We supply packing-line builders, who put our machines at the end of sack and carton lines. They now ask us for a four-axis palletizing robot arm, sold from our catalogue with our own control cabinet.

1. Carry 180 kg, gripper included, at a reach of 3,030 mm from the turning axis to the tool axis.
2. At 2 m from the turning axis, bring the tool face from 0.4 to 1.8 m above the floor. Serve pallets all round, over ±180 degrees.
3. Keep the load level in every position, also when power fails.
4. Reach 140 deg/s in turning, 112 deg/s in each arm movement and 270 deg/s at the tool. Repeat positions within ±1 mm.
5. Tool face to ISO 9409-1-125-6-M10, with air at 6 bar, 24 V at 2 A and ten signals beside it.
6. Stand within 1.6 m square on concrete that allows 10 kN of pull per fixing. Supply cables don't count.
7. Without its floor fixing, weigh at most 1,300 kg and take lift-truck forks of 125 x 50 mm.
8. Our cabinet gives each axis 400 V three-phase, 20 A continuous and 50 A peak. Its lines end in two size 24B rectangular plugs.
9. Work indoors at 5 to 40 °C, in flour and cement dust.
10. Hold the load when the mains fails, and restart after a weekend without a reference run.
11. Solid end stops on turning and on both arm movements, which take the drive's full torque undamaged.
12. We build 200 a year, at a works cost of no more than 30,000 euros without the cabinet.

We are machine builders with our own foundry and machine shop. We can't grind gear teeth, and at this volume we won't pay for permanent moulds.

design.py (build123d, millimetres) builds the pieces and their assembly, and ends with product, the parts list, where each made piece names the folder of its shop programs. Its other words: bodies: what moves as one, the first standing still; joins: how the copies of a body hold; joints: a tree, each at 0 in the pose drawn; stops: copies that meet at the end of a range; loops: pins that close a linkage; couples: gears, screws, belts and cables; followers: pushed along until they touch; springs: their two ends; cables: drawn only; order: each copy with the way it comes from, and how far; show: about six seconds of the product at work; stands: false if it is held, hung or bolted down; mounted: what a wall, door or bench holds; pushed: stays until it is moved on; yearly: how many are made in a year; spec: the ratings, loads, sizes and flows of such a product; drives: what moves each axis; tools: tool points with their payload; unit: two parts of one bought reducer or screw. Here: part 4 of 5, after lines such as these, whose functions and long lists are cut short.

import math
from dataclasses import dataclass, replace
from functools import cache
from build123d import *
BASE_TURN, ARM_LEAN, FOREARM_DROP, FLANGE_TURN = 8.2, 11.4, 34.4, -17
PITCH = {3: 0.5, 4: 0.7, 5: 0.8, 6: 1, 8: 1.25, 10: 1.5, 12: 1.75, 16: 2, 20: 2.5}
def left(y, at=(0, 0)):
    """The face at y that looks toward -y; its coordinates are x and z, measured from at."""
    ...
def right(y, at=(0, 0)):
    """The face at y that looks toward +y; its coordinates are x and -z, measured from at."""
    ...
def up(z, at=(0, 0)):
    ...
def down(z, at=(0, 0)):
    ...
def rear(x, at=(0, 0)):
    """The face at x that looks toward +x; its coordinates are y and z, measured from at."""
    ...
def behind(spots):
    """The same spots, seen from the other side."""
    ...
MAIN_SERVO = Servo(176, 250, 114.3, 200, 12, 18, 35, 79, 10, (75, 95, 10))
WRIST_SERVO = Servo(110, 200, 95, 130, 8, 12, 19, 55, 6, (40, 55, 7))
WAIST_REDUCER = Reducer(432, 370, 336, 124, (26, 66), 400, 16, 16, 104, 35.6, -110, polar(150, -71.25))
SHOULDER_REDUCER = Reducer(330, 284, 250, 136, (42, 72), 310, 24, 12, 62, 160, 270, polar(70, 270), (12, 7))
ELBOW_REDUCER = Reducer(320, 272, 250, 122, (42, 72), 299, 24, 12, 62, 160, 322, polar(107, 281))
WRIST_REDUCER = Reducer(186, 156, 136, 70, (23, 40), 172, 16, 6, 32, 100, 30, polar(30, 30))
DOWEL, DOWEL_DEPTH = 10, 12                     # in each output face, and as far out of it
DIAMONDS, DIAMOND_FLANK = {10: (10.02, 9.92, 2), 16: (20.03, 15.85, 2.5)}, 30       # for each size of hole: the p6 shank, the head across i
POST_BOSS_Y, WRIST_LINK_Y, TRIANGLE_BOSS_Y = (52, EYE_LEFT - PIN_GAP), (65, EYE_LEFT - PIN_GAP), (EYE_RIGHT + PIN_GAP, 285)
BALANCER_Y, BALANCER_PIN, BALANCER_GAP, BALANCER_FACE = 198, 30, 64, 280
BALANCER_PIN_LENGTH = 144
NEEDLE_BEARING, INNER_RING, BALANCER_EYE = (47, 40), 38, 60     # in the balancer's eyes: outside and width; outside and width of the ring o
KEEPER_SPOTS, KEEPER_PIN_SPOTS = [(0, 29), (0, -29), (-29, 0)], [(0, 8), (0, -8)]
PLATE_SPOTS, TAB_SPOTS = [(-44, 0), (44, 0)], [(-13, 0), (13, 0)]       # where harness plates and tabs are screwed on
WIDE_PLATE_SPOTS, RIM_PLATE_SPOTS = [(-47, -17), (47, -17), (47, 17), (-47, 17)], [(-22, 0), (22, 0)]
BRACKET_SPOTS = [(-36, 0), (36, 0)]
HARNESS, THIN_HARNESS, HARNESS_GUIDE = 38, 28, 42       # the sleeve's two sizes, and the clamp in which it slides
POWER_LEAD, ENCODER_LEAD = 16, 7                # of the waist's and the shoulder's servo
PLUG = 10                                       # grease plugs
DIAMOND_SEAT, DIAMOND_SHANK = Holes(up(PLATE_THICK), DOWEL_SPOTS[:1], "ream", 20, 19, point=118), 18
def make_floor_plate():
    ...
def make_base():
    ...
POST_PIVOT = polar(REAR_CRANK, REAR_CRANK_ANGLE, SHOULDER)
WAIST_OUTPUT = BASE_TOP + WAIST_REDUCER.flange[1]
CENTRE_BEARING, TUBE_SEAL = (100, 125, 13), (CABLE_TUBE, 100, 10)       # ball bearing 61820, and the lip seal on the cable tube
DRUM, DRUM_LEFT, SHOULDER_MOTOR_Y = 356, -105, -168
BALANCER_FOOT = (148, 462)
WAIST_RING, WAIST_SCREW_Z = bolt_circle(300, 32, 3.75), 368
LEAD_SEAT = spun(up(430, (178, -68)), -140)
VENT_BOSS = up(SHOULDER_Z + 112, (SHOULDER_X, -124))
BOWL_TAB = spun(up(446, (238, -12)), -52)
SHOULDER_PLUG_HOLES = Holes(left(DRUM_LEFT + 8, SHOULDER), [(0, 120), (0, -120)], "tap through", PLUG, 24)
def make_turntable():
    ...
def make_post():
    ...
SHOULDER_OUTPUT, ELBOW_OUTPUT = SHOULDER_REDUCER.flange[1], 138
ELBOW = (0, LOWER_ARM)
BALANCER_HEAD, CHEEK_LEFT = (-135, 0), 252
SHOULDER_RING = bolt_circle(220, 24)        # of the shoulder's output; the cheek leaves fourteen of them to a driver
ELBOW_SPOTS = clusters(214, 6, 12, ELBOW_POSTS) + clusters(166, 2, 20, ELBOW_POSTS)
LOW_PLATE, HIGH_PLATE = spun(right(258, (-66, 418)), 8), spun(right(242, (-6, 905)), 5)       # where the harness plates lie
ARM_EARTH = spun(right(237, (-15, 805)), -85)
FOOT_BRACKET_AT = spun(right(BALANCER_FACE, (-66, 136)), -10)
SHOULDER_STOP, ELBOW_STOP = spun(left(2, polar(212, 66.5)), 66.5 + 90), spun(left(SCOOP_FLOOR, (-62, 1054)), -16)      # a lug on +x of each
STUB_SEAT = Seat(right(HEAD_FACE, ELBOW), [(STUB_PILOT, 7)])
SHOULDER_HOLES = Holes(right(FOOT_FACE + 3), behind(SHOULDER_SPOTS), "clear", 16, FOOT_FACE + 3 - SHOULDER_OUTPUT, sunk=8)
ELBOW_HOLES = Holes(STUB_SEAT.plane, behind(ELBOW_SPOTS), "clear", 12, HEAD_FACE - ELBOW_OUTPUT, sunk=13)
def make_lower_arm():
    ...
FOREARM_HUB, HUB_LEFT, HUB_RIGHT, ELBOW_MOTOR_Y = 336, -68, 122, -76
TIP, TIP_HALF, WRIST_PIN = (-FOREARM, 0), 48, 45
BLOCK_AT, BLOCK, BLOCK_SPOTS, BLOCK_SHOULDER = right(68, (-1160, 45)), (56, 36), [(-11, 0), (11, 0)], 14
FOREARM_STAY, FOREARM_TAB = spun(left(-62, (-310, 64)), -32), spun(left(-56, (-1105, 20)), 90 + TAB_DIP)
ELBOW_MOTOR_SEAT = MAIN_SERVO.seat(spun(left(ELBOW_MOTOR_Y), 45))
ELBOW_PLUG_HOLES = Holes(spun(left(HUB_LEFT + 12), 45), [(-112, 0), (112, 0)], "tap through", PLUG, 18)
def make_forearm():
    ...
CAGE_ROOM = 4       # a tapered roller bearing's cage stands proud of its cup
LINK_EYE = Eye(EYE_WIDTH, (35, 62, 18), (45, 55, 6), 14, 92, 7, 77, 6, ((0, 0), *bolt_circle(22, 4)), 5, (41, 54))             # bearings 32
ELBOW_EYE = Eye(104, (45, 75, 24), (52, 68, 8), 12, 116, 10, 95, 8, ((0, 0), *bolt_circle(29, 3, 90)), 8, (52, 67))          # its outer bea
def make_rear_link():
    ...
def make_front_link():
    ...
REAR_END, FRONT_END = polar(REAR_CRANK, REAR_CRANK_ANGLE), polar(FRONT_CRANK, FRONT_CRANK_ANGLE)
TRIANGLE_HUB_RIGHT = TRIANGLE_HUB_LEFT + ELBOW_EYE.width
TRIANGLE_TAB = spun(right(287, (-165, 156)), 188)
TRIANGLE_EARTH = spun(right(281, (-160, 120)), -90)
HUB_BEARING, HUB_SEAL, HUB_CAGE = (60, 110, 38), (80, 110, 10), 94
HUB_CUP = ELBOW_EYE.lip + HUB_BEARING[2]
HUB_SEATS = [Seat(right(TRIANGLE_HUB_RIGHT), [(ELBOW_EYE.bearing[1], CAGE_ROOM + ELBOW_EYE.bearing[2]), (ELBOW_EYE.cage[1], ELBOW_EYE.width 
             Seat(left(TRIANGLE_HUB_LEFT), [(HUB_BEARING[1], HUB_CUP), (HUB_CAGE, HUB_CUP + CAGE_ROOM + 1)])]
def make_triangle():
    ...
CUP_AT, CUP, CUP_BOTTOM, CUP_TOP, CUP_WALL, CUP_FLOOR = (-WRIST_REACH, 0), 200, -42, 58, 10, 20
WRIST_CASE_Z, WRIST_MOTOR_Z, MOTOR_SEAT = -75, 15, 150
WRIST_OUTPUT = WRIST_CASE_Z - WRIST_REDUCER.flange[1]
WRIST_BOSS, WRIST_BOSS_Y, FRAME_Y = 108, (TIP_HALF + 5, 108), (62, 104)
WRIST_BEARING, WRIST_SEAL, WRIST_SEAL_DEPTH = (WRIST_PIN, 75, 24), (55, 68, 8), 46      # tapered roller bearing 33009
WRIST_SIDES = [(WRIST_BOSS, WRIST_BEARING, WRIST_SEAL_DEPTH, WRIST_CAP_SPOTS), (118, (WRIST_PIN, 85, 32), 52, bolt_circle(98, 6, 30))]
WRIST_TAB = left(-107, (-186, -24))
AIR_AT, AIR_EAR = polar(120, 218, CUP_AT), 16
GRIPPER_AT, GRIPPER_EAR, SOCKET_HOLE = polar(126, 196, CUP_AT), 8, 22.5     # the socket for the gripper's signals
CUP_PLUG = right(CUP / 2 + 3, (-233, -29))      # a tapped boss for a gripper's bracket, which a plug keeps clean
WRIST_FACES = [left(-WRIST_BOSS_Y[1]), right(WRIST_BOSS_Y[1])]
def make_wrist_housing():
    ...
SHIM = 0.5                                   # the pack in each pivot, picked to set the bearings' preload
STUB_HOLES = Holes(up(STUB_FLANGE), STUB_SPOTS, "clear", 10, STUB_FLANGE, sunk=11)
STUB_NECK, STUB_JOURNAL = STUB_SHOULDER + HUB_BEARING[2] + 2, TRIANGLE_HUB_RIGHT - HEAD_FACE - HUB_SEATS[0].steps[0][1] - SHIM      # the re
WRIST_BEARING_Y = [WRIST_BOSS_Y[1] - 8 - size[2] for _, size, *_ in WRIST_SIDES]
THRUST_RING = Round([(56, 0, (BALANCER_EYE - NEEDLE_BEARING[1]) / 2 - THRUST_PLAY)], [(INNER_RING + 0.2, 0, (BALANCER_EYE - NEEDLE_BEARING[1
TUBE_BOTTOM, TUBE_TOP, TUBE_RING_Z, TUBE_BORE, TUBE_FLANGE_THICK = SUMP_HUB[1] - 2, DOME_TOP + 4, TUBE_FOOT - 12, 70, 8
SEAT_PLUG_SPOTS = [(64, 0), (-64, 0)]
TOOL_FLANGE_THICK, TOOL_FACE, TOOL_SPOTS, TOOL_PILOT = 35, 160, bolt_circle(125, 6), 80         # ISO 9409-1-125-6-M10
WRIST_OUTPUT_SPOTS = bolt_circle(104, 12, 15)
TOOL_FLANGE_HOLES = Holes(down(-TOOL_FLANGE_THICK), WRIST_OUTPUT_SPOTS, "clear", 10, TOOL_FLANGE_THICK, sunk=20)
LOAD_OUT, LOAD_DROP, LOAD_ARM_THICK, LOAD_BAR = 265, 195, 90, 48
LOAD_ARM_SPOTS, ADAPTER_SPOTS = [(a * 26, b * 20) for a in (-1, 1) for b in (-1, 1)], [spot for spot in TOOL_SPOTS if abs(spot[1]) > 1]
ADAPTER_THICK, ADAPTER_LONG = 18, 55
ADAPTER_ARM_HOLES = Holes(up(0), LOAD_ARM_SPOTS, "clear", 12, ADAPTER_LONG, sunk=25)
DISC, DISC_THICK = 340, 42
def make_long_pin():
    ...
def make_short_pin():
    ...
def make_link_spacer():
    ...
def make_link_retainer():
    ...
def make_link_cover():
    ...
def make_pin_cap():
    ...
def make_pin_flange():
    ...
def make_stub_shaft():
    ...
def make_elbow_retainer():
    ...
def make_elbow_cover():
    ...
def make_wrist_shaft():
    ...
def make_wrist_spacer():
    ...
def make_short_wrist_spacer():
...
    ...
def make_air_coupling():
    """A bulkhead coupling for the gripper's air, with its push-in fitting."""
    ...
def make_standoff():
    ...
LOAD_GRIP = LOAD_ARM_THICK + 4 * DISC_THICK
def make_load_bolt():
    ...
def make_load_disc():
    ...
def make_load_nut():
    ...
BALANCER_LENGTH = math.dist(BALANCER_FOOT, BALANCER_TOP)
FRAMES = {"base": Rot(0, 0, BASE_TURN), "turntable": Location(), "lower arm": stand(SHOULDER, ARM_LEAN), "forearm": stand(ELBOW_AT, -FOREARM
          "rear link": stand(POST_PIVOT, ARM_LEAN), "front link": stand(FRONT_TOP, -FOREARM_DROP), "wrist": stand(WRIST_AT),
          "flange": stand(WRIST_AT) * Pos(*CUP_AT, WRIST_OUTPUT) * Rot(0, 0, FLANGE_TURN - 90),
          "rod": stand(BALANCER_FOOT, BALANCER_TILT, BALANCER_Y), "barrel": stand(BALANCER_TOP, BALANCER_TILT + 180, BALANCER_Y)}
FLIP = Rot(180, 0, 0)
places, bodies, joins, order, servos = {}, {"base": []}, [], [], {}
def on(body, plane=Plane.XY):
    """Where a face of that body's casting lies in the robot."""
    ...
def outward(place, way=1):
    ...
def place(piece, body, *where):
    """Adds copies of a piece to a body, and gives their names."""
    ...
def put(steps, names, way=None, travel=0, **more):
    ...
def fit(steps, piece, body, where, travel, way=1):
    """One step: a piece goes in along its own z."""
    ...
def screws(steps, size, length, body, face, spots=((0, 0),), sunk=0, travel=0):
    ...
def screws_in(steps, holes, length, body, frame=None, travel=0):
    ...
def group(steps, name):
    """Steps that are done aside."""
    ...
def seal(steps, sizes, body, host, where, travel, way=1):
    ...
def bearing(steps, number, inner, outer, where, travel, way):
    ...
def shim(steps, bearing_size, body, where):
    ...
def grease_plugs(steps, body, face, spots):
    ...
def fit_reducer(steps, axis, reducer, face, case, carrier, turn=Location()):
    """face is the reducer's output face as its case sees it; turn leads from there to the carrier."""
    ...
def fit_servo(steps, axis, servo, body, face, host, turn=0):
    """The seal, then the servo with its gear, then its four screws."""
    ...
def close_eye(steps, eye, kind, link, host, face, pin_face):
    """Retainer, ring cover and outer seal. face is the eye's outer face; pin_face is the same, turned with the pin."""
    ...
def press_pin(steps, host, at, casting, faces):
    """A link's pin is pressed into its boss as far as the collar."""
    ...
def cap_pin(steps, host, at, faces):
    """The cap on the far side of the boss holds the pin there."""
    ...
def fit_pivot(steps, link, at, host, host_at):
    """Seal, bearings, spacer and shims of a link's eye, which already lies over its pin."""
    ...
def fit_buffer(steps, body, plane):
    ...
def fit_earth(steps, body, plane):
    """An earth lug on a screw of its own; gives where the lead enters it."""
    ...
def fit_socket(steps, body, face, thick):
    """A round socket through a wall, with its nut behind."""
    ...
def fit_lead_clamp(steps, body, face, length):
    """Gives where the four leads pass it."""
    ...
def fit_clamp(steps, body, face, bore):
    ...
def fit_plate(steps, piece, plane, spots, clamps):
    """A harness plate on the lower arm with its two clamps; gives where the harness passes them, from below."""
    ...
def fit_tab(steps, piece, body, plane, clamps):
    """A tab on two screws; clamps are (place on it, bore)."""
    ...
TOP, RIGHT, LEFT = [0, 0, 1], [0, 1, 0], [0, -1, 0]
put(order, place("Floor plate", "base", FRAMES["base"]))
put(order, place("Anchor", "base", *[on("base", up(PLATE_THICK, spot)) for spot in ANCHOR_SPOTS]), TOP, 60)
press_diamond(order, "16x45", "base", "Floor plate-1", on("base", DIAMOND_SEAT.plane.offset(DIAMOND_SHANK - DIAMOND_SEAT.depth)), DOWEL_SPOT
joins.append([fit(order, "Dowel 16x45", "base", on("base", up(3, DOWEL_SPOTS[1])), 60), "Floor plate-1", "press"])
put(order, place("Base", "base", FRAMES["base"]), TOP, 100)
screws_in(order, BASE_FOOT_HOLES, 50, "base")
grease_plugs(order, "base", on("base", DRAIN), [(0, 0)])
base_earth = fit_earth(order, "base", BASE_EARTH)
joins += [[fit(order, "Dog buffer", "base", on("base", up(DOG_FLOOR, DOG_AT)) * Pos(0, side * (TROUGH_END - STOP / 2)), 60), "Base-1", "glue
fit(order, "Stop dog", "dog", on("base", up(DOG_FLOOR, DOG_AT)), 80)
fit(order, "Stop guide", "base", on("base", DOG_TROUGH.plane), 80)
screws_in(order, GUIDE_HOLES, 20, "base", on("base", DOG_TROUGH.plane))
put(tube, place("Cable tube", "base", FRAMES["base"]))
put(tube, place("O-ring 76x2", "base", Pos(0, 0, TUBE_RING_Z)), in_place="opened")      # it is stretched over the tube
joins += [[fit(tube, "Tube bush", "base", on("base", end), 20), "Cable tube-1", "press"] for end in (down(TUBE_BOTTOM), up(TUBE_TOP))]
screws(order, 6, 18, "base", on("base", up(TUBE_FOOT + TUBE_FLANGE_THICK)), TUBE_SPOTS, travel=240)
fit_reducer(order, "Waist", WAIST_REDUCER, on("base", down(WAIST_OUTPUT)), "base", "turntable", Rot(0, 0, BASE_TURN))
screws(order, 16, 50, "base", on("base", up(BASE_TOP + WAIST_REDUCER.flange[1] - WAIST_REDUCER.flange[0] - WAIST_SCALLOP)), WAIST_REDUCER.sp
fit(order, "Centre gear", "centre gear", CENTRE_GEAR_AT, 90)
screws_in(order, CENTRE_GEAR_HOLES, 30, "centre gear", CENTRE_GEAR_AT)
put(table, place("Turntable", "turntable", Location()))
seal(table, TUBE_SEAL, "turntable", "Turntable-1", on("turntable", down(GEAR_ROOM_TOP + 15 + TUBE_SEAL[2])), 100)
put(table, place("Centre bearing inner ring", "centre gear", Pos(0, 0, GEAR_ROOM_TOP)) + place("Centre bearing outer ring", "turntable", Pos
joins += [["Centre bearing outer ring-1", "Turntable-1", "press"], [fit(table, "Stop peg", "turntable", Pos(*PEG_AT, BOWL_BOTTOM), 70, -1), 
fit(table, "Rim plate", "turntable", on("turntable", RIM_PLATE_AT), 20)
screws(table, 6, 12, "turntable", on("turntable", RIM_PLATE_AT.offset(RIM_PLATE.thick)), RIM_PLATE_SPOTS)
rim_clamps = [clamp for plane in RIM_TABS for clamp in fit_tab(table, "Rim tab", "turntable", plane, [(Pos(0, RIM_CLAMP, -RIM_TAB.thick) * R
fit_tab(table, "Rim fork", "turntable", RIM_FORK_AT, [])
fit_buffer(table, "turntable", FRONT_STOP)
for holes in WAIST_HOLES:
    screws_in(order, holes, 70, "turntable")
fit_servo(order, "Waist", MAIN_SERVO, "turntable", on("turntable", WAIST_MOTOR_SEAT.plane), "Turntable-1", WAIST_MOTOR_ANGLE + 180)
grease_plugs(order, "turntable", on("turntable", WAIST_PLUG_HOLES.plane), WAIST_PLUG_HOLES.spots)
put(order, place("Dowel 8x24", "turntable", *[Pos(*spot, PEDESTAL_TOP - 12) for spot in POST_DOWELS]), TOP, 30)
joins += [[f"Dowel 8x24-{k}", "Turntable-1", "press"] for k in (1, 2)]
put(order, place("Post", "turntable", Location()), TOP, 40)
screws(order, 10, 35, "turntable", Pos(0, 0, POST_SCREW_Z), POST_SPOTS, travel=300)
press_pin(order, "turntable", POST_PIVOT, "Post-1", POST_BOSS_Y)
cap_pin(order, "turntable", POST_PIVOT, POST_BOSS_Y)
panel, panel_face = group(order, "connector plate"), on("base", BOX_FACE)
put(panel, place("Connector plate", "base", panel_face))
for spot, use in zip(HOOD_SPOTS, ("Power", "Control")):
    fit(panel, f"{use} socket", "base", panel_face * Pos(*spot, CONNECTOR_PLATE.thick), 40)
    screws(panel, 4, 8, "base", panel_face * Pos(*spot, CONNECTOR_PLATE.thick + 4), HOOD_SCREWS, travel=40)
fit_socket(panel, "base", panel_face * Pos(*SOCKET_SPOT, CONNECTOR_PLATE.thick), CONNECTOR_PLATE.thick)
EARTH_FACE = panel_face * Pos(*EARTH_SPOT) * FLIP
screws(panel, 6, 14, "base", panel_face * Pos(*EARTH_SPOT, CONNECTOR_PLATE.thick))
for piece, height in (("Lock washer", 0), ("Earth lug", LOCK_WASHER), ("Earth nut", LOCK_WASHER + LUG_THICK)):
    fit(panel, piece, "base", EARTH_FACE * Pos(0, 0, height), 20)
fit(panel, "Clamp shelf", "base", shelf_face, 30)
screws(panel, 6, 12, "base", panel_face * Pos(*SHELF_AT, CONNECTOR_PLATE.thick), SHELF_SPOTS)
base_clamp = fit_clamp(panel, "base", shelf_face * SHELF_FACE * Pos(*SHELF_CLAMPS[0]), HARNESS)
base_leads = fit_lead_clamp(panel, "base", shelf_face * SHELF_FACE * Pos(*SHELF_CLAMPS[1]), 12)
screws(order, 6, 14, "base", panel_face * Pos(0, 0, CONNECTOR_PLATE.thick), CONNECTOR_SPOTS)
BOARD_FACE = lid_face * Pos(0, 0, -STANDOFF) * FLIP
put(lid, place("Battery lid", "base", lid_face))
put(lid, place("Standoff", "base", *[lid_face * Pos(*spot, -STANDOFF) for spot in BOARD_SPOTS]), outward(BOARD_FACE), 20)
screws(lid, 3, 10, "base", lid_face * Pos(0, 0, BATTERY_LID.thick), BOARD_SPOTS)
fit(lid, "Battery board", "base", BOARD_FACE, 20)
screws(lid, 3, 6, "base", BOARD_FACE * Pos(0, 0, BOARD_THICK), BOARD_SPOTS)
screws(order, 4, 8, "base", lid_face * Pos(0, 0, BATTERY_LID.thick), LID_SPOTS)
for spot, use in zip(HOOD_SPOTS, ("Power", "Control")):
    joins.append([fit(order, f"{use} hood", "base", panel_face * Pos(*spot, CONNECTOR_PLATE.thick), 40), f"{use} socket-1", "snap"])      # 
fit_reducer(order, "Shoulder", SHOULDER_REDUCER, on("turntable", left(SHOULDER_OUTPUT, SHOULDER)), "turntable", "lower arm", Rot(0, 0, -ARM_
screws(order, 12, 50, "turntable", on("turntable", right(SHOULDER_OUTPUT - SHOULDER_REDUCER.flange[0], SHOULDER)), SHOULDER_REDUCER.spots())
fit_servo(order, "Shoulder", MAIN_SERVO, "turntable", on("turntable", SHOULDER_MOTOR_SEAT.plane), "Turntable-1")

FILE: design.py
grease_plugs(order, "turntable", on("turntable", SHOULDER_PLUG_HOLES.plane), SHOULDER_PLUG_HOLES.spots)
grease_plugs(order, "turntable", on("turntable", VENT_BOSS), [(0, 0)])
arm = group(order, "lower arm")
put(arm, place("Lower arm", "lower arm", FRAMES["lower arm"]))
for plane in (SHOULDER_STOP, ELBOW_STOP):
    fit_buffer(arm, "lower arm", plane)
arm_earth = fit_earth(arm, "lower arm", ARM_EARTH)
put(order, ["@lower arm"], RIGHT, 300)
screws_in(order, SHOULDER_HOLES, 65, "lower arm", travel=240)

# 5. the forearm with its drive
elbow = group(order, "forearm")
put(elbow, place("Forearm", "forearm", FRAMES["forearm"]))
fit_reducer(elbow, "Elbow", ELBOW_REDUCER, on("forearm", left(ELBOW_OUTPUT)), "forearm", "lower arm", Rot(0, 0, -FOREARM_DROP - ARM_LEAN))
screws(elbow, 12, 50, "forearm", on("forearm", right(ELBOW_OUTPUT - ELBOW_REDUCER.flange[0])), ELBOW_REDUCER.spots(), travel=90)
fit_servo(elbow, "Elbow", MAIN_SERVO, "forearm", on("forearm", ELBOW_MOTOR_SEAT.plane), "Forearm-1")
grease_plugs(elbow, "forearm", on("forearm", ELBOW_PLUG_HOLES.plane), ELBOW_PLUG_HOLES.spots)
fit(elbow, "Stop block", "forearm", on("forearm", BLOCK_AT), 40)
screws_in(elbow, BLOCK_HOLES, 30, "forearm", on("forearm", BLOCK_AT))
put(order, ["@forearm"], LEFT, 200)
screws_in(order, ELBOW_HOLES, 60, "lower arm", travel=120)

# 6. the wrist with its drive, pinned to the forearm
wrist, wrist_axis = group(order, "wrist"), on("wrist", up(0, CUP_AT))
put(wrist, place("Wrist housing", "wrist", FRAMES["wrist"]))
press_pin(wrist, "wrist", FRONT_END, "Wrist housing-1", WRIST_LINK_Y)
fit(wrist, "Motor ring", "wrist", wrist_axis, 100, -1)
fit_reducer(wrist, "Wrist", WRIST_REDUCER, wrist_axis * Pos(0, 0, WRIST_OUTPUT), "wrist", "flange", Rot(0, 0, FLANGE_TURN - 90))
screws(wrist, 6, 60, "wrist", wrist_axis * down(WRIST_OUTPUT + WRIST_REDUCER.flange[0]).location, WRIST_REDUCER.spots(), travel=90)
grease_plugs(wrist, "wrist", wrist_axis * Pos(0, 0, WRIST_MOTOR_Z), SEAT_PLUG_SPOTS)
fit_servo(wrist, "Wrist", WRIST_SERVO, "wrist", wrist_axis * Pos(0, 0, WRIST_MOTOR_Z) * Rot(0, 0, -90), "Motor ring-1")
grease_plugs(wrist, "wrist", on("wrist", CUP_PLUG), [(0, 0)])
cap_pin(wrist, "wrist", FRONT_END, WRIST_LINK_Y)
fit(wrist, "Tool flange", "flange", FRAMES["flange"], 30, -1)
screws_in(wrist, TOOL_FLANGE_HOLES, 30, "flange")
put(order, ["@wrist"], [-1, 0, 0], 200)
joins.append([fit(order, "Wrist shaft", "forearm", on("forearm", right(0, TIP)), 230), "Forearm-1", "press"])
for face, (_, size, depth, spots), y, number, sleeve, cap in zip(WRIST_FACES, WRIST_SIDES, WRIST_BEARING_Y, (33009, 33209), ("Wrist spacer", "Short wrist spacer"), ("Wrist cap", "Wide wrist cap")):
    fit(order, sleeve, "forearm", on("wrist", face.offset(TIP_HALF - WRIST_BOSS_Y[1])), 80)
    seal(order, WRIST_SEAL, "wrist", "Wrist housing-1", on("wrist", face.offset(-depth)), 60)
    bearing(order, number, "forearm", "wrist", on("wrist", face.offset(y - WRIST_BOSS_Y[1])), 50, 1)
    shim(order, size[1], "wrist", on("wrist", face.offset(-8)))
    fit(order, cap, "wrist", on("wrist", face), 30)
    screws(order, 6, 20, "wrist", on("wrist", face.offset(7)), spots)

# 7. stub shaft, links and triangle: the links slide onto their lower pins, then the triangle enters both upper eyes
fit(order, "Stub shaft", "lower arm", on("lower arm", STUB_SEAT.plane), 60)
screws_in(order, STUB_HOLES, 30, "lower arm", on("lower arm", STUB_SEAT.plane))
put(order, place("Rear link", "rear link", FRAMES["rear link"]), RIGHT, 120)
fit_pivot(order, "rear link", (0, 0), "turntable", POST_PIVOT)
put(order, place("Front link", "front link", FRAMES["front link"]), RIGHT, 120)
fit_pivot(order, "front link", TIP, "wrist", FRONT_END)
triangle = group(order, "triangle")
put(triangle, place("Triangle", "triangle", FRAMES["triangle"]))
for end in (REAR_END, FRONT_END):
    press_pin(triangle, "triangle", end, "Triangle-1", TRIANGLE_BOSS_Y)
    cap_pin(triangle, "triangle", end, TRIANGLE_BOSS_Y)
triangle_earth = fit_earth(triangle, "triangle", TRIANGLE_EARTH)
hub_face, hub_mouth = (on("triangle", seat.plane) for seat in HUB_SEATS)
bearing(triangle, 33212, "lower arm", "triangle", hub_mouth * Pos(0, 0, -ELBOW_EYE.lip) * FLIP, HUB_CUP + 10, -1)
seal(triangle, HUB_SEAL, "triangle", "Triangle-1", hub_mouth * Pos(0, 0, -0.5) * FLIP, 30, -1)
put(order, ["@triangle"], RIGHT, 140)
fit(order, "Shim 45x52x0.5", "lower arm", on("lower arm", STUB_SEAT.plane.offset(STUB_JOURNAL)), 50)
bearing(order, 33009, "lower arm", "triangle", hub_face * Pos(0, 0, -CAGE_ROOM) * FLIP, 50, -1)
close_eye(order, ELBOW_EYE, "Elbow", "triangle", "lower arm", hub_face, on("lower arm", right(TRIANGLE_HUB_RIGHT, ELBOW)))
fit_pivot(order, "rear link", ELBOW, "triangle", REAR_END)
fit_pivot(order, "front link", (0, 0), "triangle", FRONT_END)

# 8. the balancer: it is pinned in empty, when a hand slides its rod, then charged through its valve and capped. It is bled there before a pin is drawn
BELLOWS_LENGTH = BALANCER_LENGTH - BARREL_LENGTH
balancer = group(order, "balancer")

put(balancer, place("Balancer barrel", "barrel", FRAMES["barrel"]) + place("Balancer rod", "rod", FRAMES["rod"]) + place("Bellows", "rod", FRAMES["rod"])
    + place("Small clip", "rod", FRAMES["rod"] * Pos(0, 0, 41)) + place("Large clip", "barrel", FRAMES["rod"] * Pos(0, 0, BELLOWS_LENGTH + 6)) + place("Charging valve", "barrel", on("barrel", VALVE_AT))
    + [name for body, eye in (("rod", ROD_EYE), ("barrel", BARREL_EYE)) for name in place("Balancer bearing", body, FRAMES[body]) + place("Grease nipple", body, on(body, rear(eye / 2)))])
for body in ("rod", "barrel"):
    put(balancer, place("Inner ring", body, FRAMES[body]), RIGHT, BALANCER_EYE)
    for face in (left(-BALANCER_EYE / 2), right(BALANCER_EYE / 2)):
        fit(balancer, "Thrust ring", body, on(body, face.offset(-THRUST_RING.outside[0][2])), 20)
        fit(balancer, f"Shim {BALANCER_PIN}x42x{EYE_SHIM}", body, on(body, face), 20)
put(order, ["@balancer"], [-1, 0, 0], 750, turn={"at": [BALANCER_FOOT[0], BALANCER_Y, BALANCER_FOOT[1]], "axis": RIGHT, "angle": -15})
for body, at in (("turntable", BALANCER_FOOT), ("lower arm", BALANCER_HEAD)):
    face = on(body, right(BALANCER_FACE, at))
    fit(order, "Balancer pin", body, face, BALANCER_PIN_LENGTH + 10)
    fit(order, "Keeper", body, face, 20)
    screws(order, 6, 18, body, face * Pos(0, 0, KEEPER.thick), KEEPER_SPOTS + KEEPER_PIN_SPOTS)
fit(order, "Valve cap", "barrel", on("barrel", VALVE_AT), 20)

# 9. the harness's brackets
bowl_leads = fit_lead_clamp(order, "turntable", on("turntable", LEAD_SEAT), 16)
bowl_clamps = fit_tab(order, "Harness tab", "turntable", BOWL_TAB, [(Pos(0, TAB_CLAMP), HARNESS)])
bracket_face = on("lower arm", FOOT_BRACKET_AT)
fit(order, "Foot bracket", "lower arm", bracket_face, 30)
screws(order, 8, 14, "lower arm", bracket_face * Pos(0, 0, BRACKET_THICK), BRACKET_SPOTS, travel=40)
foot_clamp = fit_clamp(order, "lower arm", bracket_face * Pos(*FOOT_CLAMP, BRACKET_STEP + BRACKET_THICK), HARNESS)
arm_clamps = fit_plate(order, "Wide plate", LOW_PLATE, WIDE_PLATE_SPOTS, WIDE_PLATE_CLAMPS) + fit_plate(order, "Harness plate", HIGH_PLATE, PLATE_SPOTS, PLATE_CLAMPS)
triangle_clamps = fit_tab(order, "Harness tab", "triangle", TRIANGLE_TAB, [(Pos(0, TAB_CLAMP), HARNESS_GUIDE)])
stay_clamps = fit_tab(order, "Harness stay", "forearm", FOREARM_STAY, [(Pos(0, y), bore) for y, bore in zip(STAY_CLAMPS, (THIN_HARNESS, HARNESS))])
forearm_clamps = fit_tab(order, "Harness tab", "forearm", FOREARM_TAB, [(Pos(0, TAB_CLAMP), THIN_HARNESS)])
wrist_clamps = fit_tab(order, "Harness tab", "wrist", WRIST_TAB, [(Pos(0, TAB_CLAMP), THIN_HARNESS)])
AIR_FACE = on("wrist", down(CUP_BOTTOM + 2, AIR_AT))
fit(order, "Air coupling", "wrist", AIR_FACE, 50)
GRIPPER_FACE = on("wrist", down(CUP_BOTTOM + 2, GRIPPER_AT))
fit_socket(order, "wrist", GRIPPER_FACE, GRIPPER_EAR)

# 10. the test load
load, adapter_face = group(order, "test load"), FRAMES["flange"] * Pos(0, 0, -TOOL_FLANGE_THICK)
load_arm_face = adapter_face * Pos(0, 0, -ADAPTER_LONG)
put(load, place("Load arm", "flange", load_arm_face))
fit(load, "Load adapter", "flange", adapter_face, 30)
screws_in(load, ADAPTER_ARM_HOLES, 50, "flange", adapter_face)
put(order, ["@test load"], [0, 0, -1], 40)
screws(order, 10, 35, "flange", adapter_face * down(-ADAPTER_THICK).location, ADAPTER_SPOTS)
head, weights = load_arm_face * left(-LOAD_GRIP / 2, (LOAD_OUT, -LOAD_DROP)).location, group(order, "weights")
put(weights, place("Load bolt", "flange", head))
for k in (1, 2):
    fit(weights, "Load disc", "flange", head * Pos(0, 0, -k * DISC_THICK), 330, -1)
put(order, ["@weights"], outward(head), 260)
for k in (1, 0):
    fit(order, "Load disc", "flange", head * Pos(0, 0, k * DISC_THICK - LOAD_GRIP), 160, -1)
fit(order, "Load nut", "flange", head * Pos(0, 0, -LOAD_GRIP) * FLIP, 80)

# the tapped holes of the reducers' output faces: spots, size, depth
CARRIER_HOLES = {"Waist": ([spot for spot in behind(WAIST_RING) if math.dist(spot, WAIST_REDUCER.dowel) > 1], 12, 26),
                 "Shoulder": (SHOULDER_RING, 16, 27), "Elbow": (ELBOW_SPOTS, 12, 24), "Wrist": (WRIST_OUTPUT_SPOTS, 10, 18)}


def copies(piece, shape):
    return [where * shape for where in places[piece]]


if __name__ == "__main__":
    assembly = Compound(children=[
        *copies("Floor plate", make_floor_plate()),  # Floor plate
        *copies("Anchor", make_anchor()),  # Anchor
        *copies("Dowel 16x45", make_dowel(16, 45)),  # Dowel 16x45
        *copies("Diamond dowel 16x45", make_diamond_dowel(16, 45, DIAMOND_SHANK)),  # Diamond dowel 16x45
        *copies("Base", make_base()),  # Base
        *copies("Waist reducer case", make_reducer_case(WAIST_REDUCER)),  # Waist reducer case
        *copies("Waist reducer carrier", make_reducer_carrier(WAIST_REDUCER, *CARRIER_HOLES["Waist"])),  # Waist reducer carrier
        *copies("Waist main bearing", make_main_bearing(WAIST_REDUCER)),  # Waist main bearing
        *copies("Waist cycloid disc", make_cycloid_disc(WAIST_REDUCER)),  # Waist cycloid disc
        *copies("Waist crankshaft", make_crankshaft(WAIST_REDUCER)),  # Waist crankshaft
        *copies("Waist sun", make_waist_sun()),  # Waist sun
        *copies("O-ring 365x3", make_o_ring(365, 3)),  # O-ring 365x3
        *copies("O-ring 265x3", make_o_ring(265, 3)),  # O-ring 265x3
        *copies("Diamond dowel 10x24", make_diamond_dowel(DOWEL, 2 * DOWEL_DEPTH, DOWEL_DEPTH)),  # Diamond dowel 10x24
        *copies("Centre gear", make_centre_gear()),  # Centre gear
        *copies("Centre bearing inner ring", make_centre_bearing(False)),  # Centre bearing inner ring
        *copies("Centre bearing outer ring", make_centre_bearing(True)),  # Centre bearing outer ring
        *copies("Turntable", make_turntable()),  # Turntable
        *copies("Rim tab", make_rim_tab()),  # Rim tab
        *copies("Rim plate", make_rim_plate()),  # Rim plate
        *copies("Rim fork", make_rim_fork()),  # Rim fork
        *copies("Harness clamp 38", make_clamp(HARNESS)),  # Harness clamp 38
        *copies("Cable tube", make_cable_tube()),  # Cable tube
        *copies("O-ring 76x2", make_o_ring(76, 2)),  # O-ring 76x2
        *copies("Tube bush", make_tube_bush()),  # Tube bush
        *copies("Lip seal 80x100x10", make_lip_seal(*TUBE_SEAL)),  # Lip seal 80x100x10
        *copies("Lip seal 75x95x10", make_lip_seal(75, 95, 10)),  # Lip seal 75x95x10
        *copies("Servo 176 housing", make_servo_housing(MAIN_SERVO)),  # Servo 176 housing
        *copies("Servo 176 flange", make_servo_flange(MAIN_SERVO)),  # Servo 176 flange
        *copies("Servo 176 stator", make_servo_stator(MAIN_SERVO)),  # Servo 176 stator
        *copies("Servo 176 brake", make_servo_brake(MAIN_SERVO)),  # Servo 176 brake
        *copies("Servo 176 encoder", make_servo_encoder(MAIN_SERVO)),  # Servo 176 encoder
        *copies("Servo 176 front bearing", make_servo_bearing(MAIN_SERVO, False)),  # Servo 176 front bearing
        *copies("Servo 176 rear bearing", make_servo_bearing(MAIN_SERVO, True)),  # Servo 176 rear bearing
        *copies("Servo 176 rotor", make_servo_rotor(MAIN_SERVO)),  # Servo 176 rotor
        *copies("Pinion", make_pinion()),  # Pinion
        *copies("Pinion washer", make_pinion_washer()),  # Pinion washer
        *copies("Grease plug", make_grease_plug()),  # Grease plug
        *copies("Dowel 8x24", make_dowel(8, 24)),  # Dowel 8x24
        *copies("Post", make_post()),  # Post
        *copies("Connector plate", make_connector_plate()),  # Connector plate
        *copies("Power socket", make_socket_housing(1)),  # Power socket
        *copies("Control socket", make_socket_housing(-1)),  # Control socket
        *copies("Clamp shelf", make_clamp_shelf()),  # Clamp shelf
        *copies("Lead clamp", make_lead_clamp()),  # Lead clamp
        *copies("Signal socket", make_signal_socket()),  # Signal socket
        *copies("Socket nut", make_socket_nut()),  # Socket nut
        *copies("Lock washer", make_lock_washer()),  # Lock washer
        *copies("Earth lug", make_earth_lug()),  # Earth lug
        *copies("Earth nut", make_earth_nut()),  # Earth nut
        *copies("Battery lid", make_battery_lid()),  # Battery lid
        *copies("Standoff", make_standoff()),  # Standoff
        *copies("Battery board", make_battery_board()),  # Battery board
        *copies("Power hood", make_hood(1)),  # Power hood
        *copies("Control hood", make_hood(-1)),  # Control hood
        *copies("Stop dog", make_stop_dog()),  # Stop dog
        *copies("Dog buffer", make_dog_buffer()),  # Dog buffer
        *copies("Stop guide", make_stop_guide()),  # Stop guide
        *copies("Stop peg", make_stop_peg()),  # Stop peg
        *copies("Stop buffer", make_stop_buffer()),  # Stop buffer
        *copies("Shoulder reducer case", make_reducer_case(SHOULDER_REDUCER)),  # Shoulder reducer case
        *copies("Elbow reducer case", make_reducer_case(ELBOW_REDUCER)),  # Elbow reducer case
        *copies("Shoulder reducer carrier", make_reducer_carrier(SHOULDER_REDUCER, *CARRIER_HOLES["Shoulder"])),  # Shoulder reducer carrier
        *copies("Shoulder main bearing", make_main_bearing(SHOULDER_REDUCER)),  # Shoulder main bearing
        *copies("Elbow main bearing", make_main_bearing(ELBOW_REDUCER)),  # Elbow main bearing
        *copies("Shoulder cycloid disc", make_cycloid_disc(SHOULDER_REDUCER)),  # Shoulder cycloid disc
        *copies("Elbow cycloid disc", make_cycloid_disc(ELBOW_REDUCER)),  # Elbow cycloid disc
        *copies("Shoulder crankshaft", make_crankshaft(SHOULDER_REDUCER)),  # Shoulder crankshaft
        *copies("Elbow crankshaft", make_crankshaft(ELBOW_REDUCER)),  # Elbow crankshaft
        *copies("O-ring 279x3", make_o_ring(279, 3)),  # O-ring 279x3
        *copies("O-ring 267x3", make_o_ring(267, 3)),  # O-ring 267x3
        *copies("Shoulder input gear", make_input_gear(SHOULDER_REDUCER, MAIN_SERVO, SHOULDER_OUTPUT - SHOULDER_MOTOR_Y)),  # Shoulder input gear
        *copies("Lower arm", make_lower_arm()),  # Lower arm
        *copies("Stop block", make_stop_block()),  # Stop block
        *copies("Forearm", make_forearm()),  # Forearm
        *copies("Elbow reducer carrier", make_reducer_carrier(ELBOW_REDUCER, *CARRIER_HOLES["Elbow"])),  # Elbow reducer carrier
        *copies("Elbow input gear", make_input_gear(ELBOW_REDUCER, MAIN_SERVO, ELBOW_OUTPUT - ELBOW_MOTOR_Y)),  # Elbow input gear
        *copies("Wrist housing", make_wrist_housing()),  # Wrist housing
        *copies("Motor ring", make_motor_ring()),  # Motor ring
        *copies("Wrist reducer case", make_reducer_case(WRIST_REDUCER)),  # Wrist reducer case
        *copies("Wrist reducer carrier", make_reducer_carrier(WRIST_REDUCER, *CARRIER_HOLES["Wrist"])),  # Wrist reducer carrier
        *copies("Wrist main bearing", make_main_bearing(WRIST_REDUCER)),  # Wrist main bearing
        *copies("Wrist cycloid disc", make_cycloid_disc(WRIST_REDUCER)),  # Wrist cycloid disc
        *copies("Wrist crankshaft", make_crankshaft(WRIST_REDUCER)),  # Wrist crankshaft
        *copies("O-ring 153x2", make_o_ring(153, 2)),  # O-ring 153x2
        *copies("Lip seal 40x55x7", make_lip_seal(40, 55, 7)),  # Lip seal 40x55x7
        *copies("Servo 110 housing", make_servo_housing(WRIST_SERVO)),  # Servo 110 housing
        *copies("Servo 110 flange", make_servo_flange(WRIST_SERVO)),  # Servo 110 flange
        *copies("Servo 110 stator", make_servo_stator(WRIST_SERVO)),  # Servo 110 stator
        *copies("Servo 110 brake", make_servo_brake(WRIST_SERVO)),  # Servo 110 brake
        *copies("Servo 110 encoder", make_servo_encoder(WRIST_SERVO)),  # Servo 110 encoder
        *copies("Servo 110 front bearing", make_servo_bearing(WRIST_SERVO, False)),  # Servo 110 front bearing
        *copies("Servo 110 rear bearing", make_servo_bearing(WRIST_SERVO, True)),  # Servo 110 rear bearing
        *copies("Servo 110 rotor", make_servo_rotor(WRIST_SERVO)),  # Servo 110 rotor
        *copies("Wrist input gear", make_input_gear(WRIST_REDUCER, WRIST_SERVO, WRIST_MOTOR_Z - WRIST_OUTPUT)),  # Wrist input gear
        *copies("Tool flange", make_tool_flange()),  # Tool flange
        *copies("Wrist shaft", make_wrist_shaft()),  # Wrist shaft
        *copies("Wrist spacer", make_wrist_spacer()),  # Wrist spacer
        *copies("Short wrist spacer", make_short_wrist_spacer()),  # Short wrist spacer
        *copies("Lip seal 55x68x8", make_lip_seal(*WRIST_SEAL)),  # Lip seal 55x68x8
        *copies("Cone 33009", make_cone(*WRIST_BEARING)),  # Cone 33009
        *copies("Cup 33009", make_cup(*WRIST_BEARING)),  # Cup 33009
        *copies("Cone 33209", make_cone(*WRIST_SIDES[1][1])),  # Cone 33209
        *copies("Cup 33209", make_cup(*WRIST_SIDES[1][1])),  # Cup 33209
        *copies("Shim 67x75x0.5", make_shim(67, 75, SHIM)),  # Shim 67x75x0.5
        *copies("Shim 75x85x0.5", make_shim(75, 85, SHIM)),  # Shim 75x85x0.5
        *copies("Wrist cap", make_wrist_cap()),  # Wrist cap
        *copies("Wide wrist cap", make_wide_wrist_cap()),  # Wide wrist cap
        *copies("Stub shaft", make_stub_shaft()),  # Stub shaft
        *copies("Triangle", make_triangle()),  # Triangle
        *copies("Lip seal 52x68x8", make_lip_seal(52, 68, 8)),  # Lip seal 52x68x8
        *copies("Cone 33212", make_cone(*HUB_BEARING)),  # Cone 33212
        *copies("Cup 33212", make_cup(*HUB_BEARING)),  # Cup 33212
        *copies("Lip seal 80x110x10", make_lip_seal(*HUB_SEAL)),  # Lip seal 80x110x10
        *copies("Shim 45x52x0.5", make_shim(45, 52, SHIM)),  # Shim 45x52x0.5
        *copies("Elbow retainer", make_elbow_retainer()),  # Elbow retainer
        *copies("Elbow cover", make_elbow_cover()),  # Elbow cover
        *copies("Rear link", make_rear_link()),  # Rear link
        *copies("Long pin", make_long_pin()),  # Long pin
        *copies("Pin flange", make_pin_flange()),  # Pin flange
        *copies("Lip seal 45x55x6", make_lip_seal(45, 55, 6)),  # Lip seal 45x55x6
        *copies("Cone 32007", make_cone(*LINK_EYE.bearing)),  # Cone 32007
        *copies("Cup 32007", make_cup(*LINK_EYE.bearing)),  # Cup 32007
        *copies("Link spacer", make_link_spacer()),  # Link spacer
        *copies("Link retainer", make_link_retainer()),  # Link retainer
        *copies("Shim 54x62x0.5", make_shim(54, 62, SHIM)),  # Shim 54x62x0.5
        *copies("Link cover", make_link_cover()),  # Link cover
        *copies("Short pin", make_short_pin()),  # Short pin
        *copies("Pin cap", make_pin_cap()),  # Pin cap
        *copies("Front link", make_front_link()),  # Front link
        *copies("Balancer barrel", make_balancer_barrel()),  # Balancer barrel
        *copies("Balancer rod", make_balancer_rod()),  # Balancer rod
        *copies("Bellows", make_bellows(BELLOWS_LENGTH)),  # Bellows
        *copies("Balancer bearing", make_balancer_bearing()),  # Balancer bearing
        *copies("Inner ring", make_inner_ring()),  # Inner ring
        *copies("Thrust ring", make_thrust_ring()),  # Thrust ring
        *copies("Grease nipple", make_grease_nipple()),  # Grease nipple
        *copies("Charging valve", make_charging_valve()),  # Charging valve
        *copies("Valve cap", make_valve_cap()),  # Valve cap
        *copies("Small clip", make_hose_clip(59)),  # Small clip
        *copies("Large clip", make_hose_clip(BALANCER_BARREL + 5)),  # Large clip
        *copies("Shim 30x42x1.8", make_shim(30, 42, EYE_SHIM)),  # Shim 30x42x1.8
        *copies("Balancer pin", make_balancer_pin()),  # Balancer pin
        *copies("Keeper", make_keeper()),  # Keeper
        *copies("Harness tab", make_harness_tab()),  # Harness tab
        *copies("Foot bracket", make_foot_bracket()),  # Foot bracket
        *copies("Wide plate", make_wide_plate()),  # Wide plate
        *copies("Harness plate", make_harness_plate()),  # Harness plate
        *copies("Harness clamp 42", make_clamp(HARNESS_GUIDE)),  # Harness clamp 42
        *copies("Harness stay", make_harness_stay()),  # Harness stay
        *copies("Harness clamp 28", make_clamp(THIN_HARNESS)),  # Harness clamp 28
        *copies("Air coupling", make_air_coupling()),  # Air coupling
        *copies("Load arm", make_load_arm()),  # Load arm
        *copies("Load adapter", make_load_adapter()),  # Load adapter
        *copies("Load bolt", make_load_bolt()),  # Load bolt
        *copies("Load disc", make_load_disc()),  # Load disc
        *copies("Load nut", make_load_nut()),  # Load nut
        *copies("Screw M3x6", make_screw(3, 6)),  # Screw M3x6
        *copies("Screw M3x10", make_screw(3, 10)),  # Screw M3x10
        *copies("Screw M4x8", make_screw(4, 8)),  # Screw M4x8
        *copies("Screw M5x20", make_screw(5, 20)),  # Screw M5x20
        *copies("Screw M5x30", make_screw(5, 30)),  # Screw M5x30

        *copies("Screw M6x12", make_screw(6, 12)),  # Screw M6x12
        *copies("Screw M6x14", make_screw(6, 14)),  # Screw M6x14
        *copies("Screw M6x16", make_screw(6, 16)),  # Screw M6x16
        *copies("Screw M6x18", make_screw(6, 18)),  # Screw M6x18
        *copies("Screw M6x20", make_screw(6, 20)),  # Screw M6x20
        *copies("Screw M6x60", make_screw(6, 60)),  # Screw M6x60
        *copies("Screw M8x14", make_screw(8, 14)),  # Screw M8x14
        *copies("Screw M8x20", make_screw(8, 20)),  # Screw M8x20
        *copies("Screw M8x25", make_screw(8, 25)),  # Screw M8x25
        *copies("Screw M8x30", make_screw(8, 30)),  # Screw M8x30
        *copies("Screw M8x45", make_screw(8, 45)),  # Screw M8x45
        *copies("Screw M10x30", make_screw(10, 30)),  # Screw M10x30
        *copies("Screw M10x35", make_screw(10, 35)),  # Screw M10x35
        *copies("Screw M12x40", make_screw(12, 40)),  # Screw M12x40
        *copies("Screw M12x50", make_screw(12, 50)),  # Screw M12x50
        *copies("Screw M12x60", make_screw(12, 60)),  # Screw M12x60
        *copies("Screw M12x70", make_screw(12, 70)),  # Screw M12x70
        *copies("Screw M16x50", make_screw(16, 50)),  # Screw M16x50
        *copies("Screw M16x65", make_screw(16, 65)),  # Screw M16x65
        *copies("Screw M20x50", make_screw(20, 50)),  # Screw M20x50
    ])


# ================================================================ the product
YELLOW, BLACK, BLACKENED, STEEL, ZINC, RUBBER = "#f2bc0c paint", "#141416 paint", "blackened steel", "steel", "zinc steel", "black rubber"
IRON, MILD, C45, ALLOY, GEAR_STEEL = "ductile iron", "mild steel S235", "steel C45", "alloy steel 42CrMo4", "case-hardening steel 16MnCr5"
pieces = {}


def made(material, finish, *names):
    pieces.update({name: {"folder": name.lower().replace(" ", "_"), "material": material, "finish": finish} for name in names})


def bought(name, sold_as, material, finish, grams, **more):
    pieces[name] = {"bought": sold_as, "material": material, "finish": finish, "grams": grams, **more}


def thread(size, z0, z1, spots=((0, 0),), male=False):
    return [{"male": male, "d": size, "pitch": {**PITCH, 22: 1.5, 48: 5}[size], "from": [*spot, z0], "to": [*spot, z1]} for spot in spots]


made(IRON, BLACK, "Base")
made(IRON, YELLOW, "Turntable", "Post", "Lower arm", "Forearm", "Triangle", "Rear link", "Front link", "Wrist housing")
made(MILD, "#4a4b48 paint", "Floor plate")
made(MILD, BLACK, "Connector plate", "Battery lid", "Clamp shelf", "Stop guide")
made(MILD, YELLOW, "Harness plate", "Wide plate", "Harness tab", "Harness stay", "Rim tab", "Rim plate", "Rim fork", "Foot bracket", "Keeper", "Stop block")
made(C45, YELLOW, "Link retainer", "Link cover", "Pin cap", "Pin flange", "Elbow retainer", "Elbow cover", "Wrist cap", "Wide wrist cap", "Motor ring")
made(C45, BLACKENED, "Link spacer", "Wrist spacer", "Short wrist spacer", "Cable tube", "Pinion washer", "Tool flange", "Load adapter")
made(ALLOY, BLACKENED, "Long pin", "Short pin", "Wrist shaft", "Balancer pin", "Stop dog", "Stop peg")
made(ALLOY, YELLOW, "Stub shaft")
made(GEAR_STEEL, STEEL, "Pinion", "Centre gear")
made(MILD, BLACKENED, "Load arm")
made("phosphor bronze", "bronze", "Thrust ring")
made("FR4", "green", "Battery board")

for servo, rating, masses in ((MAIN_SERVO, "5.5 kW 400 V 17 A, 35 N m at 1500 rpm, 3000 rpm at most", (7100, 1400, 9600, 2800, 350, 580, 280, 6800)),
                              (WRIST_SERVO, "1.8 kW 400 V 4 A, 6 N m at 3000 rpm, 4500 rpm at most", (2200, 420, 2700, 800, 150, 110, 60, 1900))):
    for part, grams in zip(("housing", "flange", "stator", "brake", "encoder", "front bearing", "rear bearing", "rotor"), masses):
        material, finish = {"housing": ("aluminium", BLACK), "flange": ("aluminium", "aluminium"), "stator": (STEEL, "copper"), "encoder": ("PA6", "black plastic")}.get(part, (STEEL, STEEL))
        bought(f"Servo {servo.frame:g} {part}", f"AC servo motor {rating}, with shaft seal, 24 V brake, thermal protector (a thermistor in the winding) and absolute encoder", material, finish, grams)
    pieces[f"Servo {servo.frame:g} rotor"]["threads"] = thread(shaft_screw(servo), -servo.shaft_length, 24 - servo.shaft_length)

# Each is an article of its own, with an oil seal at its output. The shoulder's has the heavy output flange and bearings, for arm and balancer bear on it from one side
REDUCERS_SOLD = {"Waist": (WAIST_REDUCER, "hollow, 3100 N m, output 31 x M12", BLACK, (18700, 1400, 6000, 1500, 40000, 4200)),
                 "Shoulder": (SHOULDER_REDUCER, "4900 N m, tapered roller main bearings 20 kN m (40 momentary) and 75 kN, output 24 x M16", STEEL, (11000, 2200, 3500, 1200, 29500, 3800)),
                 "Elbow": (ELBOW_REDUCER, "4900 N m, output 24 x M12", STEEL, (8100, 1000, 3500, 1200, 25500, 3800)),
                 "Wrist": (WRIST_REDUCER, "510 N m, output 12 x M10", YELLOW, (1900, 300, 630, 150, 4200, 540))}
for axis, (reducer, rating, finish, masses) in REDUCERS_SOLD.items():
    parts = [f"{axis} {part}" for part in ("reducer case", "main bearing", "cycloid disc", "crankshaft", "reducer carrier", "sun" if axis == "Waist" else "input gear")]
    for part, grams in zip(parts, masses):
        bought(part, f"two-stage cycloidal reducer, {rating}, ratio {reducer.ratio:g}", STEEL, finish if part == parts[0] else STEEL, grams)
    spots, size, depth = CARRIER_HOLES[axis]
    pieces[f"{axis} reducer carrier"]["threads"] = thread(size, 0, depth, spots)
pieces["Waist sun"]["threads"] = thread(8, WAIST_OUTPUT - GEAR_Z, -3, SUN_SPOTS)

for number, cone, cup in ((32007, 150, 75), (33009, 290, 130), (33209, 570, 240), (33212, 1090, 460)):
    bought(f"Cone {number}", f"tapered roller bearing {number}", STEEL, STEEL, cone)
    bought(f"Cup {number}", f"tapered roller bearing {number}", STEEL, STEEL, cup)
for part in ("inner", "outer"):
    bought(f"Centre bearing {part} ring", "ball bearing 61820", STEEL, STEEL, 155)
for name in places:
    kind, _, size = name.rpartition(" ")
    if kind == "Screw":
        painted = size in ("M5x20", "M6x12", "M6x18", "M6x20", "M6x60", "M8x25", "M8x30", "M10x35", "M12x60", "M12x70", "M16x65")
        pieces[name] = {"bought": f"ISO4762 {size}", "finish": YELLOW if painted else BLACKENED}
    elif kind in ("Dowel", "O-ring"):
        pieces[name] = {"bought": f"{'ISO2338' if kind == 'Dowel' else 'ORING'} {size}"}
    elif kind == "Diamond dowel":
        diameter, length = map(int, size.split("x"))
        shank, head, land = DIAMONDS[diameter]
        bought(name, f"diamond locating pin {size}, hardened and ground, shank {shank:.0f} p6, head {head} with lands of {land}", STEEL, STEEL, round(0.0048 * shank * head * length))
    elif kind == "Lip seal":
        compound = "FKM" if tuple(map(int, size.split("x"))) in (MAIN_SERVO.seal, WRIST_SERVO.seal) else "NBR"        # those at the servos run at up to 12 m/s
        bought(name, f"radial lip seal {size} {compound}", f"rubber {compound}", RUBBER, int(size.split("x")[1]) // 4)
    elif kind == "Shim":
        bore, outside, thick = map(float, size.split("x"))
        bought(name, f"bearing shim ring {size}", STEEL, STEEL, round(0.0062 * (outside ** 2 - bore ** 2) * thick))
    elif kind == "Harness clamp":
        bought(name, f"rubber-lined saddle clamp {size} mm", STEEL, BLACKENED, 45)
GAS_SPRING = "nitrogen gas spring 38 kN rising to 51 kN, stroke 190, sold empty, with charging valve, boot, and sealed full-complement needle roller bearings in its eyes"
bought("Balancer barrel", GAS_SPRING, STEEL, "#26282c paint", 6800)
bought("Balancer rod", GAS_SPRING, STEEL, "chrome", 2300)
bought("Bellows", GAS_SPRING, "rubber CR", RUBBER, 190)
bought("Balancer bearing", GAS_SPRING, STEEL, STEEL, 150)
bought("Inner ring", f"bearing inner ring IR {BALANCER_PIN}x{INNER_RING}x{BALANCER_EYE}, hardened to 60 HRC and ground", STEEL, STEEL, 200)
bought("Grease nipple", GAS_SPRING, STEEL, ZINC, 3)
bought("Charging valve", GAS_SPRING, STEEL, ZINC, 15, threads=thread(8, 13, 5, male=True))
bought("Valve cap", "sealing cap M8 for a charging valve", STEEL, ZINC, 7, threads=thread(8, 5, 14))
bought("Small clip", GAS_SPRING, "stainless steel 304", "stainless steel", 30)
bought("Large clip", GAS_SPRING, "stainless steel 304", "stainless steel", 40)
bought("Anchor", "wedge anchor M20 with washer and nut", STEEL, ZINC, 300)
bought("Grease plug", "screw plug M10 with collar, precoated with thread sealant", STEEL, YELLOW, 9, threads=thread(PLUG, 0, -10, male=True))
bought("Stop buffer", "polyurethane stop buffer 40 x 40 x 25, 95 Shore A, with steel sleeve", "TPU", RUBBER, 60)
bought("Dog buffer", "polyurethane buffer block 40 x 40 x 25, 95 Shore A", "TPU", RUBBER, 48)
bought("Tube bush", "nylon cable bush for a 75 hole", "PA6", "black plastic", 12)
bought("Lead clamp", "strain relief block for cables of 2 x 16 and 2 x 7 mm", "PA6", "black plastic", 35)
for use, insert in (("Power", "12 contacts 690 V 70 A, 12 of 16 A and earth, coded A"), ("Control", "72 contacts 50 V 5 A and an air module, coded B")):
    bought(f"{use} socket", f"heavy-duty bulkhead socket 24B with latches, {insert}", "aluminium", "#8b8f94 paint", 420)
    bought(f"{use} hood", f"heavy-duty plug 24B in its hood with gland M40, {insert}", "aluminium", "#8b8f94 paint", 680)
bought("Signal socket", "round panel socket M22, 12 poles 24 V, with cap", "PA6", "black plastic", 45, threads=thread(22, -1, -16, male=True))
bought("Socket nut", "lock nut M22 x 1.5", "brass", "nickel", 10, threads=thread(22, 0, 5))
bought("Lock washer", "serrated lock washer DIN 6798 A 6.4", STEEL, ZINC, 0.4)
bought("Earth lug", "earth ring terminal M6 for 6 mm2", "copper", "tin", 2)
pieces["Earth nut"] = {"bought": "ISO4032 M6", "finish": ZINC}
bought("Standoff", "hexagon spacer M3 x 16, tapped through", "brass", "brass", 2, threads=thread(3, 0, STANDOFF))
bought("Air coupling", "bulkhead air coupling M12 with valve", "brass", "chrome", 190, threads=thread(12, 0, -AIR_EAR, male=True))
bought("Load disc", "test weight disc 30 kg", STEEL, "#202022 paint", 29200, prop=True)
bought("Load bolt", "low-head bolt M48", STEEL, BLACKENED, 5000, prop=True, threads=thread(LOAD_BAR, 10 - LOAD_GRIP, -LOAD_GRIP - 56, male=True))
bought("Load nut", "hexagon nut M48", STEEL, BLACKENED, 910, prop=True, threads=thread(LOAD_BAR, 0, 38))


def point(where):
    return [round(v, 2) for v in where.position]


def hinge(name, on_body, moves, at, axis, y=0, **more):
    return {"name": name, "type": "hinge", "on": on_body, "moves": moves, "at": [at[0], y, at[1]], "axis": axis, **more}


def rotor_hinge(axis):
    body, face, _ = servos[axis]
    return {"name": f"{axis.lower()} rotor", "type": "hinge", "on": body, "moves": f"{axis.lower()} rotor", "at": point(face), "axis": outward(face)}


def loop(first, second, at, y):
    return {"between": [first, second], "at": [at[0], y, at[1]], "axis": RIGHT}


def drive(joint, frame, copy, rated, peak, speed):
    return {"joint": joint, "by": [f"Servo {frame:g} stator-{copy}", f"Servo {frame:g} rotor-{copy}"], "rated": rated, "peak": peak, "speed": speed, "brake": True}


# ---------------------------------------------------------------- cables
def via(body, where, way=(0, 1, 0)):
    """A cable passes there, along that direction of the place."""
    return [body, point(where), [round(v, 3) for v in (where * Pos(*way)).position - where.position]]


def past(body, *spots):
    """A cable passes these points of the robot as it stands."""
    return [[body, list(spot)] for spot in spots]


def plug(axis, k):
    body, face, servo = servos[axis]
    y, _, x, z = servo_plugs(servo)[k]
    return [via(body, face * Pos(x, y, z - 20), (0, 0, 1)), via(body, face * Pos(x, y, z), (0, 0, 1))]


def cable(diameter, finish, *runs):
    """Where a point has no direction, the cable runs as its neighbours lie."""
    through = [stop for run in runs for stop in run]
    for before, stop, after in zip(through[:1] + through, through, through[1:] + through[-1:]):
        if len(stop) == 2:
            way = sum((step.normalized() for step in (Vector(stop[1]) - Vector(before[1]), Vector(after[1]) - Vector(stop[1])) if step.length), Vector())
            stop.append([round(v, 3) for v in way.normalized()])
    return {"d": diameter, "finish": finish, "through": through}


def socket_back(socket, z):
    return via("base", panel_face * Pos(HOOD_SPOTS[socket][0], z, -14), (0, 0, -1))


def behind_panel(*spots):
    """A cable passes these points, measured from the connector plate's middle."""
    return past("base", *(point(panel_face * Pos(*spot)) for spot in spots))


def riser(x, y):
    """Up the cable tube at x, y. Between the clamps of base and turntable the leads lie loose, and share the waist's twist."""
    return [["base", [x, y, TUBE_BOTTOM + 4], TOP], ["turntable", [x, y, TUBE_TOP - 6], TOP]]


def lead(diameter, socket, z, k, spot, low, high, run, axis):
    """From a socket through way k of the base's clamp, under the tube, up it, over to the turntable's clamp and on to a servo."""
    return cable(diameter, RUBBER, [socket_back(socket, z), via("base", base_leads[k])], past("base", *low), riser(*spot), past("turntable", *high),
                 [via("turntable", bowl_leads[k ^ 1])], past("turntable", *run), plug(axis, socket))


def earth(*runs):
    return cable(4, "#8fb92a plastic", *runs)


SLEEVE, BACK, INTO_LUG = "#8e9094 plastic", (0, -1, 0), (1, 0, 0)      # the grey sleeve is a loose jacket over thinner cables, drawn as one cable
SLEEVE_START, PANEL_EARTH = via("base", base_clamp * Pos(0, -14)), EARTH_FACE * Pos(-LUG_REACH, 0, LOCK_WASHER + 2.8)
ELBOW_LOOP = (-152, 390, 1829)      # the triangle's earth lead leaves the sleeve here
BRANCH_END = ["wrist", [-1420, -78, 1160], [-0.15, 0.2, -1]]        # the gripper's air and signals leave the sleeve's last branch here
cables = [
    *[cable(HARNESS, RUBBER, [via("base", panel_face * Pos(*spot, CONNECTOR_PLATE.thick + 136), (0, 0, 1))], past("base", *run))
      for spot, run in zip(HOOD_SPOTS, (((620, -55, 140), (760, -115, 95), (960, -165, 19)), ((620, 35, 145), (770, -20, 110), (1000, -40, 19))))],
    lead(POWER_LEAD, 0, -28, 0, (10, -20), ((130, -50, 56), (50, -32, 84)), ((42, -26, 457), (118, -32, 464)), ((185, -117, 446), (169, -163, 474)), "Waist"),
    lead(ENCODER_LEAD, 1, -28, 2, (26, -8), ((140, -48, 76), (60, -20, 100)), ((51, -26, 446), (118, -47, 465)), ((183, -105, 469), (153, -121, 510)), "Waist"),
    lead(POWER_LEAD, 0, 0, 1, (-10, -20), ((120, -31, 48), (29, -26, 69)), ((32, -31, 473), (124, -17, 474)),
         ((213, -118, 452), (167, -210, 479), (55, -271, 494), (-28, -235, 487), (-110, -194, 556)), "Shoulder"),
    lead(ENCODER_LEAD, 1, 28, 3, (-26, -8), ((121, -25, 62), (11, -11, 71)), ((23, -26, 519), (120, -44, 491)),
         ((212, -116, 470), (164, -212, 494), (60, -252, 508), (-45, -254, 540), (-105, -240, 620)), "Shoulder"),
    *[cable(POWER_LEAD, RUBBER, [socket_back(socket, z), SLEEVE_START]) for socket, z in ((0, 28), (1, 0))],
    cable(HARNESS, SLEEVE, [SLEEVE_START, via("base", base_clamp)], past("base", (92, 21, 54), (26, 14, 92)), riser(0, 12), past("turntable", (33, 0, 483), (122, -19, 520)),
          [via("turntable", clamp) for clamp in bowl_clamps], past("turntable", (324, 142, 408)), [via("turntable", rim_clamps[0])], past("turntable", (130, 332, 336)), [via("turntable", rim_clamps[1])],
          past("turntable", (-206, 330, 342)), past("lower arm", (-290, 328, 470)), [via("lower arm", clamp, BACK) for clamp in (foot_clamp, *arm_clamps)],
          past("lower arm", (-56, 289, 1637)), past("triangle", ELBOW_LOOP), [via("triangle", clamp) for clamp in triangle_clamps], past("triangle", (-136, 283, 2139), (-87, 190, 2177)),
          past("forearm", (-31, -20, 2101), (-130, -144, 2081), (-266, -147, 2010)), [via("forearm", stay_clamps[1], BACK), via("forearm", stay_clamps[1] * Pos(0, -30), BACK)]),
    *[cable(diameter, finish, [via("forearm", stay_clamps[1] * Pos(0, -30), BACK)], past("forearm", *run), plug("Elbow", k))
      for k, diameter, finish, run in ((0, 18, SLEEVE, ((-262, -104, 1772), (-190, -104, 1766), (-134, -107, 1830), (-112, -98, 1934), (-33, -86, 1970))),
                                       (1, 8, RUBBER, ((-258, -116, 1785), (-190, -118, 1782), (-142, -120, 1840), (-118, -126, 1935), (-80, -140, 1962))))],
    cable(THIN_HARNESS, SLEEVE, [via("forearm", clamp, BACK) for clamp in (stay_clamps[1] * Pos(0, -30), stay_clamps[0])], past("forearm", (-374, -86, 1623), (-571, -70, 1450), (-800, -78, 1302), (-905, -84, 1242)),
          [via("forearm", clamp) for clamp in forearm_clamps], past("forearm", (-1012, -118, 1092)), past("wrist", (-1116, -174, 990), (-1198, -170, 978), (-1262, -148, 1020)),
          [via("wrist", clamp) for clamp in wrist_clamps], past("wrist", (-1285, -125, 1165))),
    *[cable(diameter, RUBBER, past("wrist", (-1285, -125, 1165), *run), plug("Wrist", k))
      for k, diameter, run in ((0, 9, ((-1306, -133, 1212), (-1368, -154, 1191), (-1354, -110, 1156))), (1, 6, ((-1295, -134, 1200), (-1334, -133, 1197), (-1324, -95, 1163))))],
    cable(16, SLEEVE, [["wrist", [-1285, -125, 1165], TOP]], past("wrist", (-1303, -123, 1218), (-1352, -115, 1238), (-1399, -97, 1212)), [BRANCH_END]),
    cable(8, "#1f6fd0 plastic", [BRANCH_END], [via("wrist", AIR_FACE * Pos(0, 0, -AIR_EAR - z), (0, 0, 1)) for z in (30, 14)]),
    # The battery's lead and the plate's earth lead hang in loops: the lid comes 200 out on its lead, and the plate is bonded before it goes in
    cable(5, RUBBER, [socket_back(1, -46)], behind_panel((-14, -38, -52), (34, -34, -84), (84, -66, -112), (122, -40, -136), (100, 0, -116)), [via("base", BOARD_FACE * Pos(*BOARD_PLUG, BOARD_THICK + z), (0, 0, -1)) for z in (40, 7)]),
    cable(6, RUBBER, [socket_back(1, 38), via("base", panel_face * Pos(8, 30, -50), (1, 0, 0)), via("base", panel_face * Pos(*SOCKET_SPOT, -12), (0, 0.3, 1))]),
    cable(6, RUBBER, [BRANCH_END], [via("wrist", GRIPPER_FACE * Pos(0, 0, -z), (0, 0, 1)) for z in (26, 16)]),
    earth([socket_back(0, 41), via("base", panel_face * Pos(-40, 40, -70), (1, 0, 0)), via("base", panel_face * Pos(44, 36, -50), (1, 0, 0.9)), via("base", PANEL_EARTH, INTO_LUG)]),
    earth([via("base", PANEL_EARTH, (-1, 0, 0))], behind_panel((58, 34, -24), (84, 24, -62), (134, -10, -80), (136, -84, -110), (96, -96, -160), (46, -50, -160), (14, 6, -128)), [via("base", base_earth, INTO_LUG)]),
    earth([via("lower arm", arm_clamps[2] * Pos(0, 110, -4), BACK), via("lower arm", arm_earth, INTO_LUG)]),
    earth([["triangle", list(ELBOW_LOOP), [-0.3, 0, 1]], via("triangle", triangle_earth, INTO_LUG)]),
]

product = {
    "name": "Four-axis palletizing robot, 180 kg",
    "yearly": 200,
    "pieces": pieces,
    "bodies": bodies,
    "joins": joins,
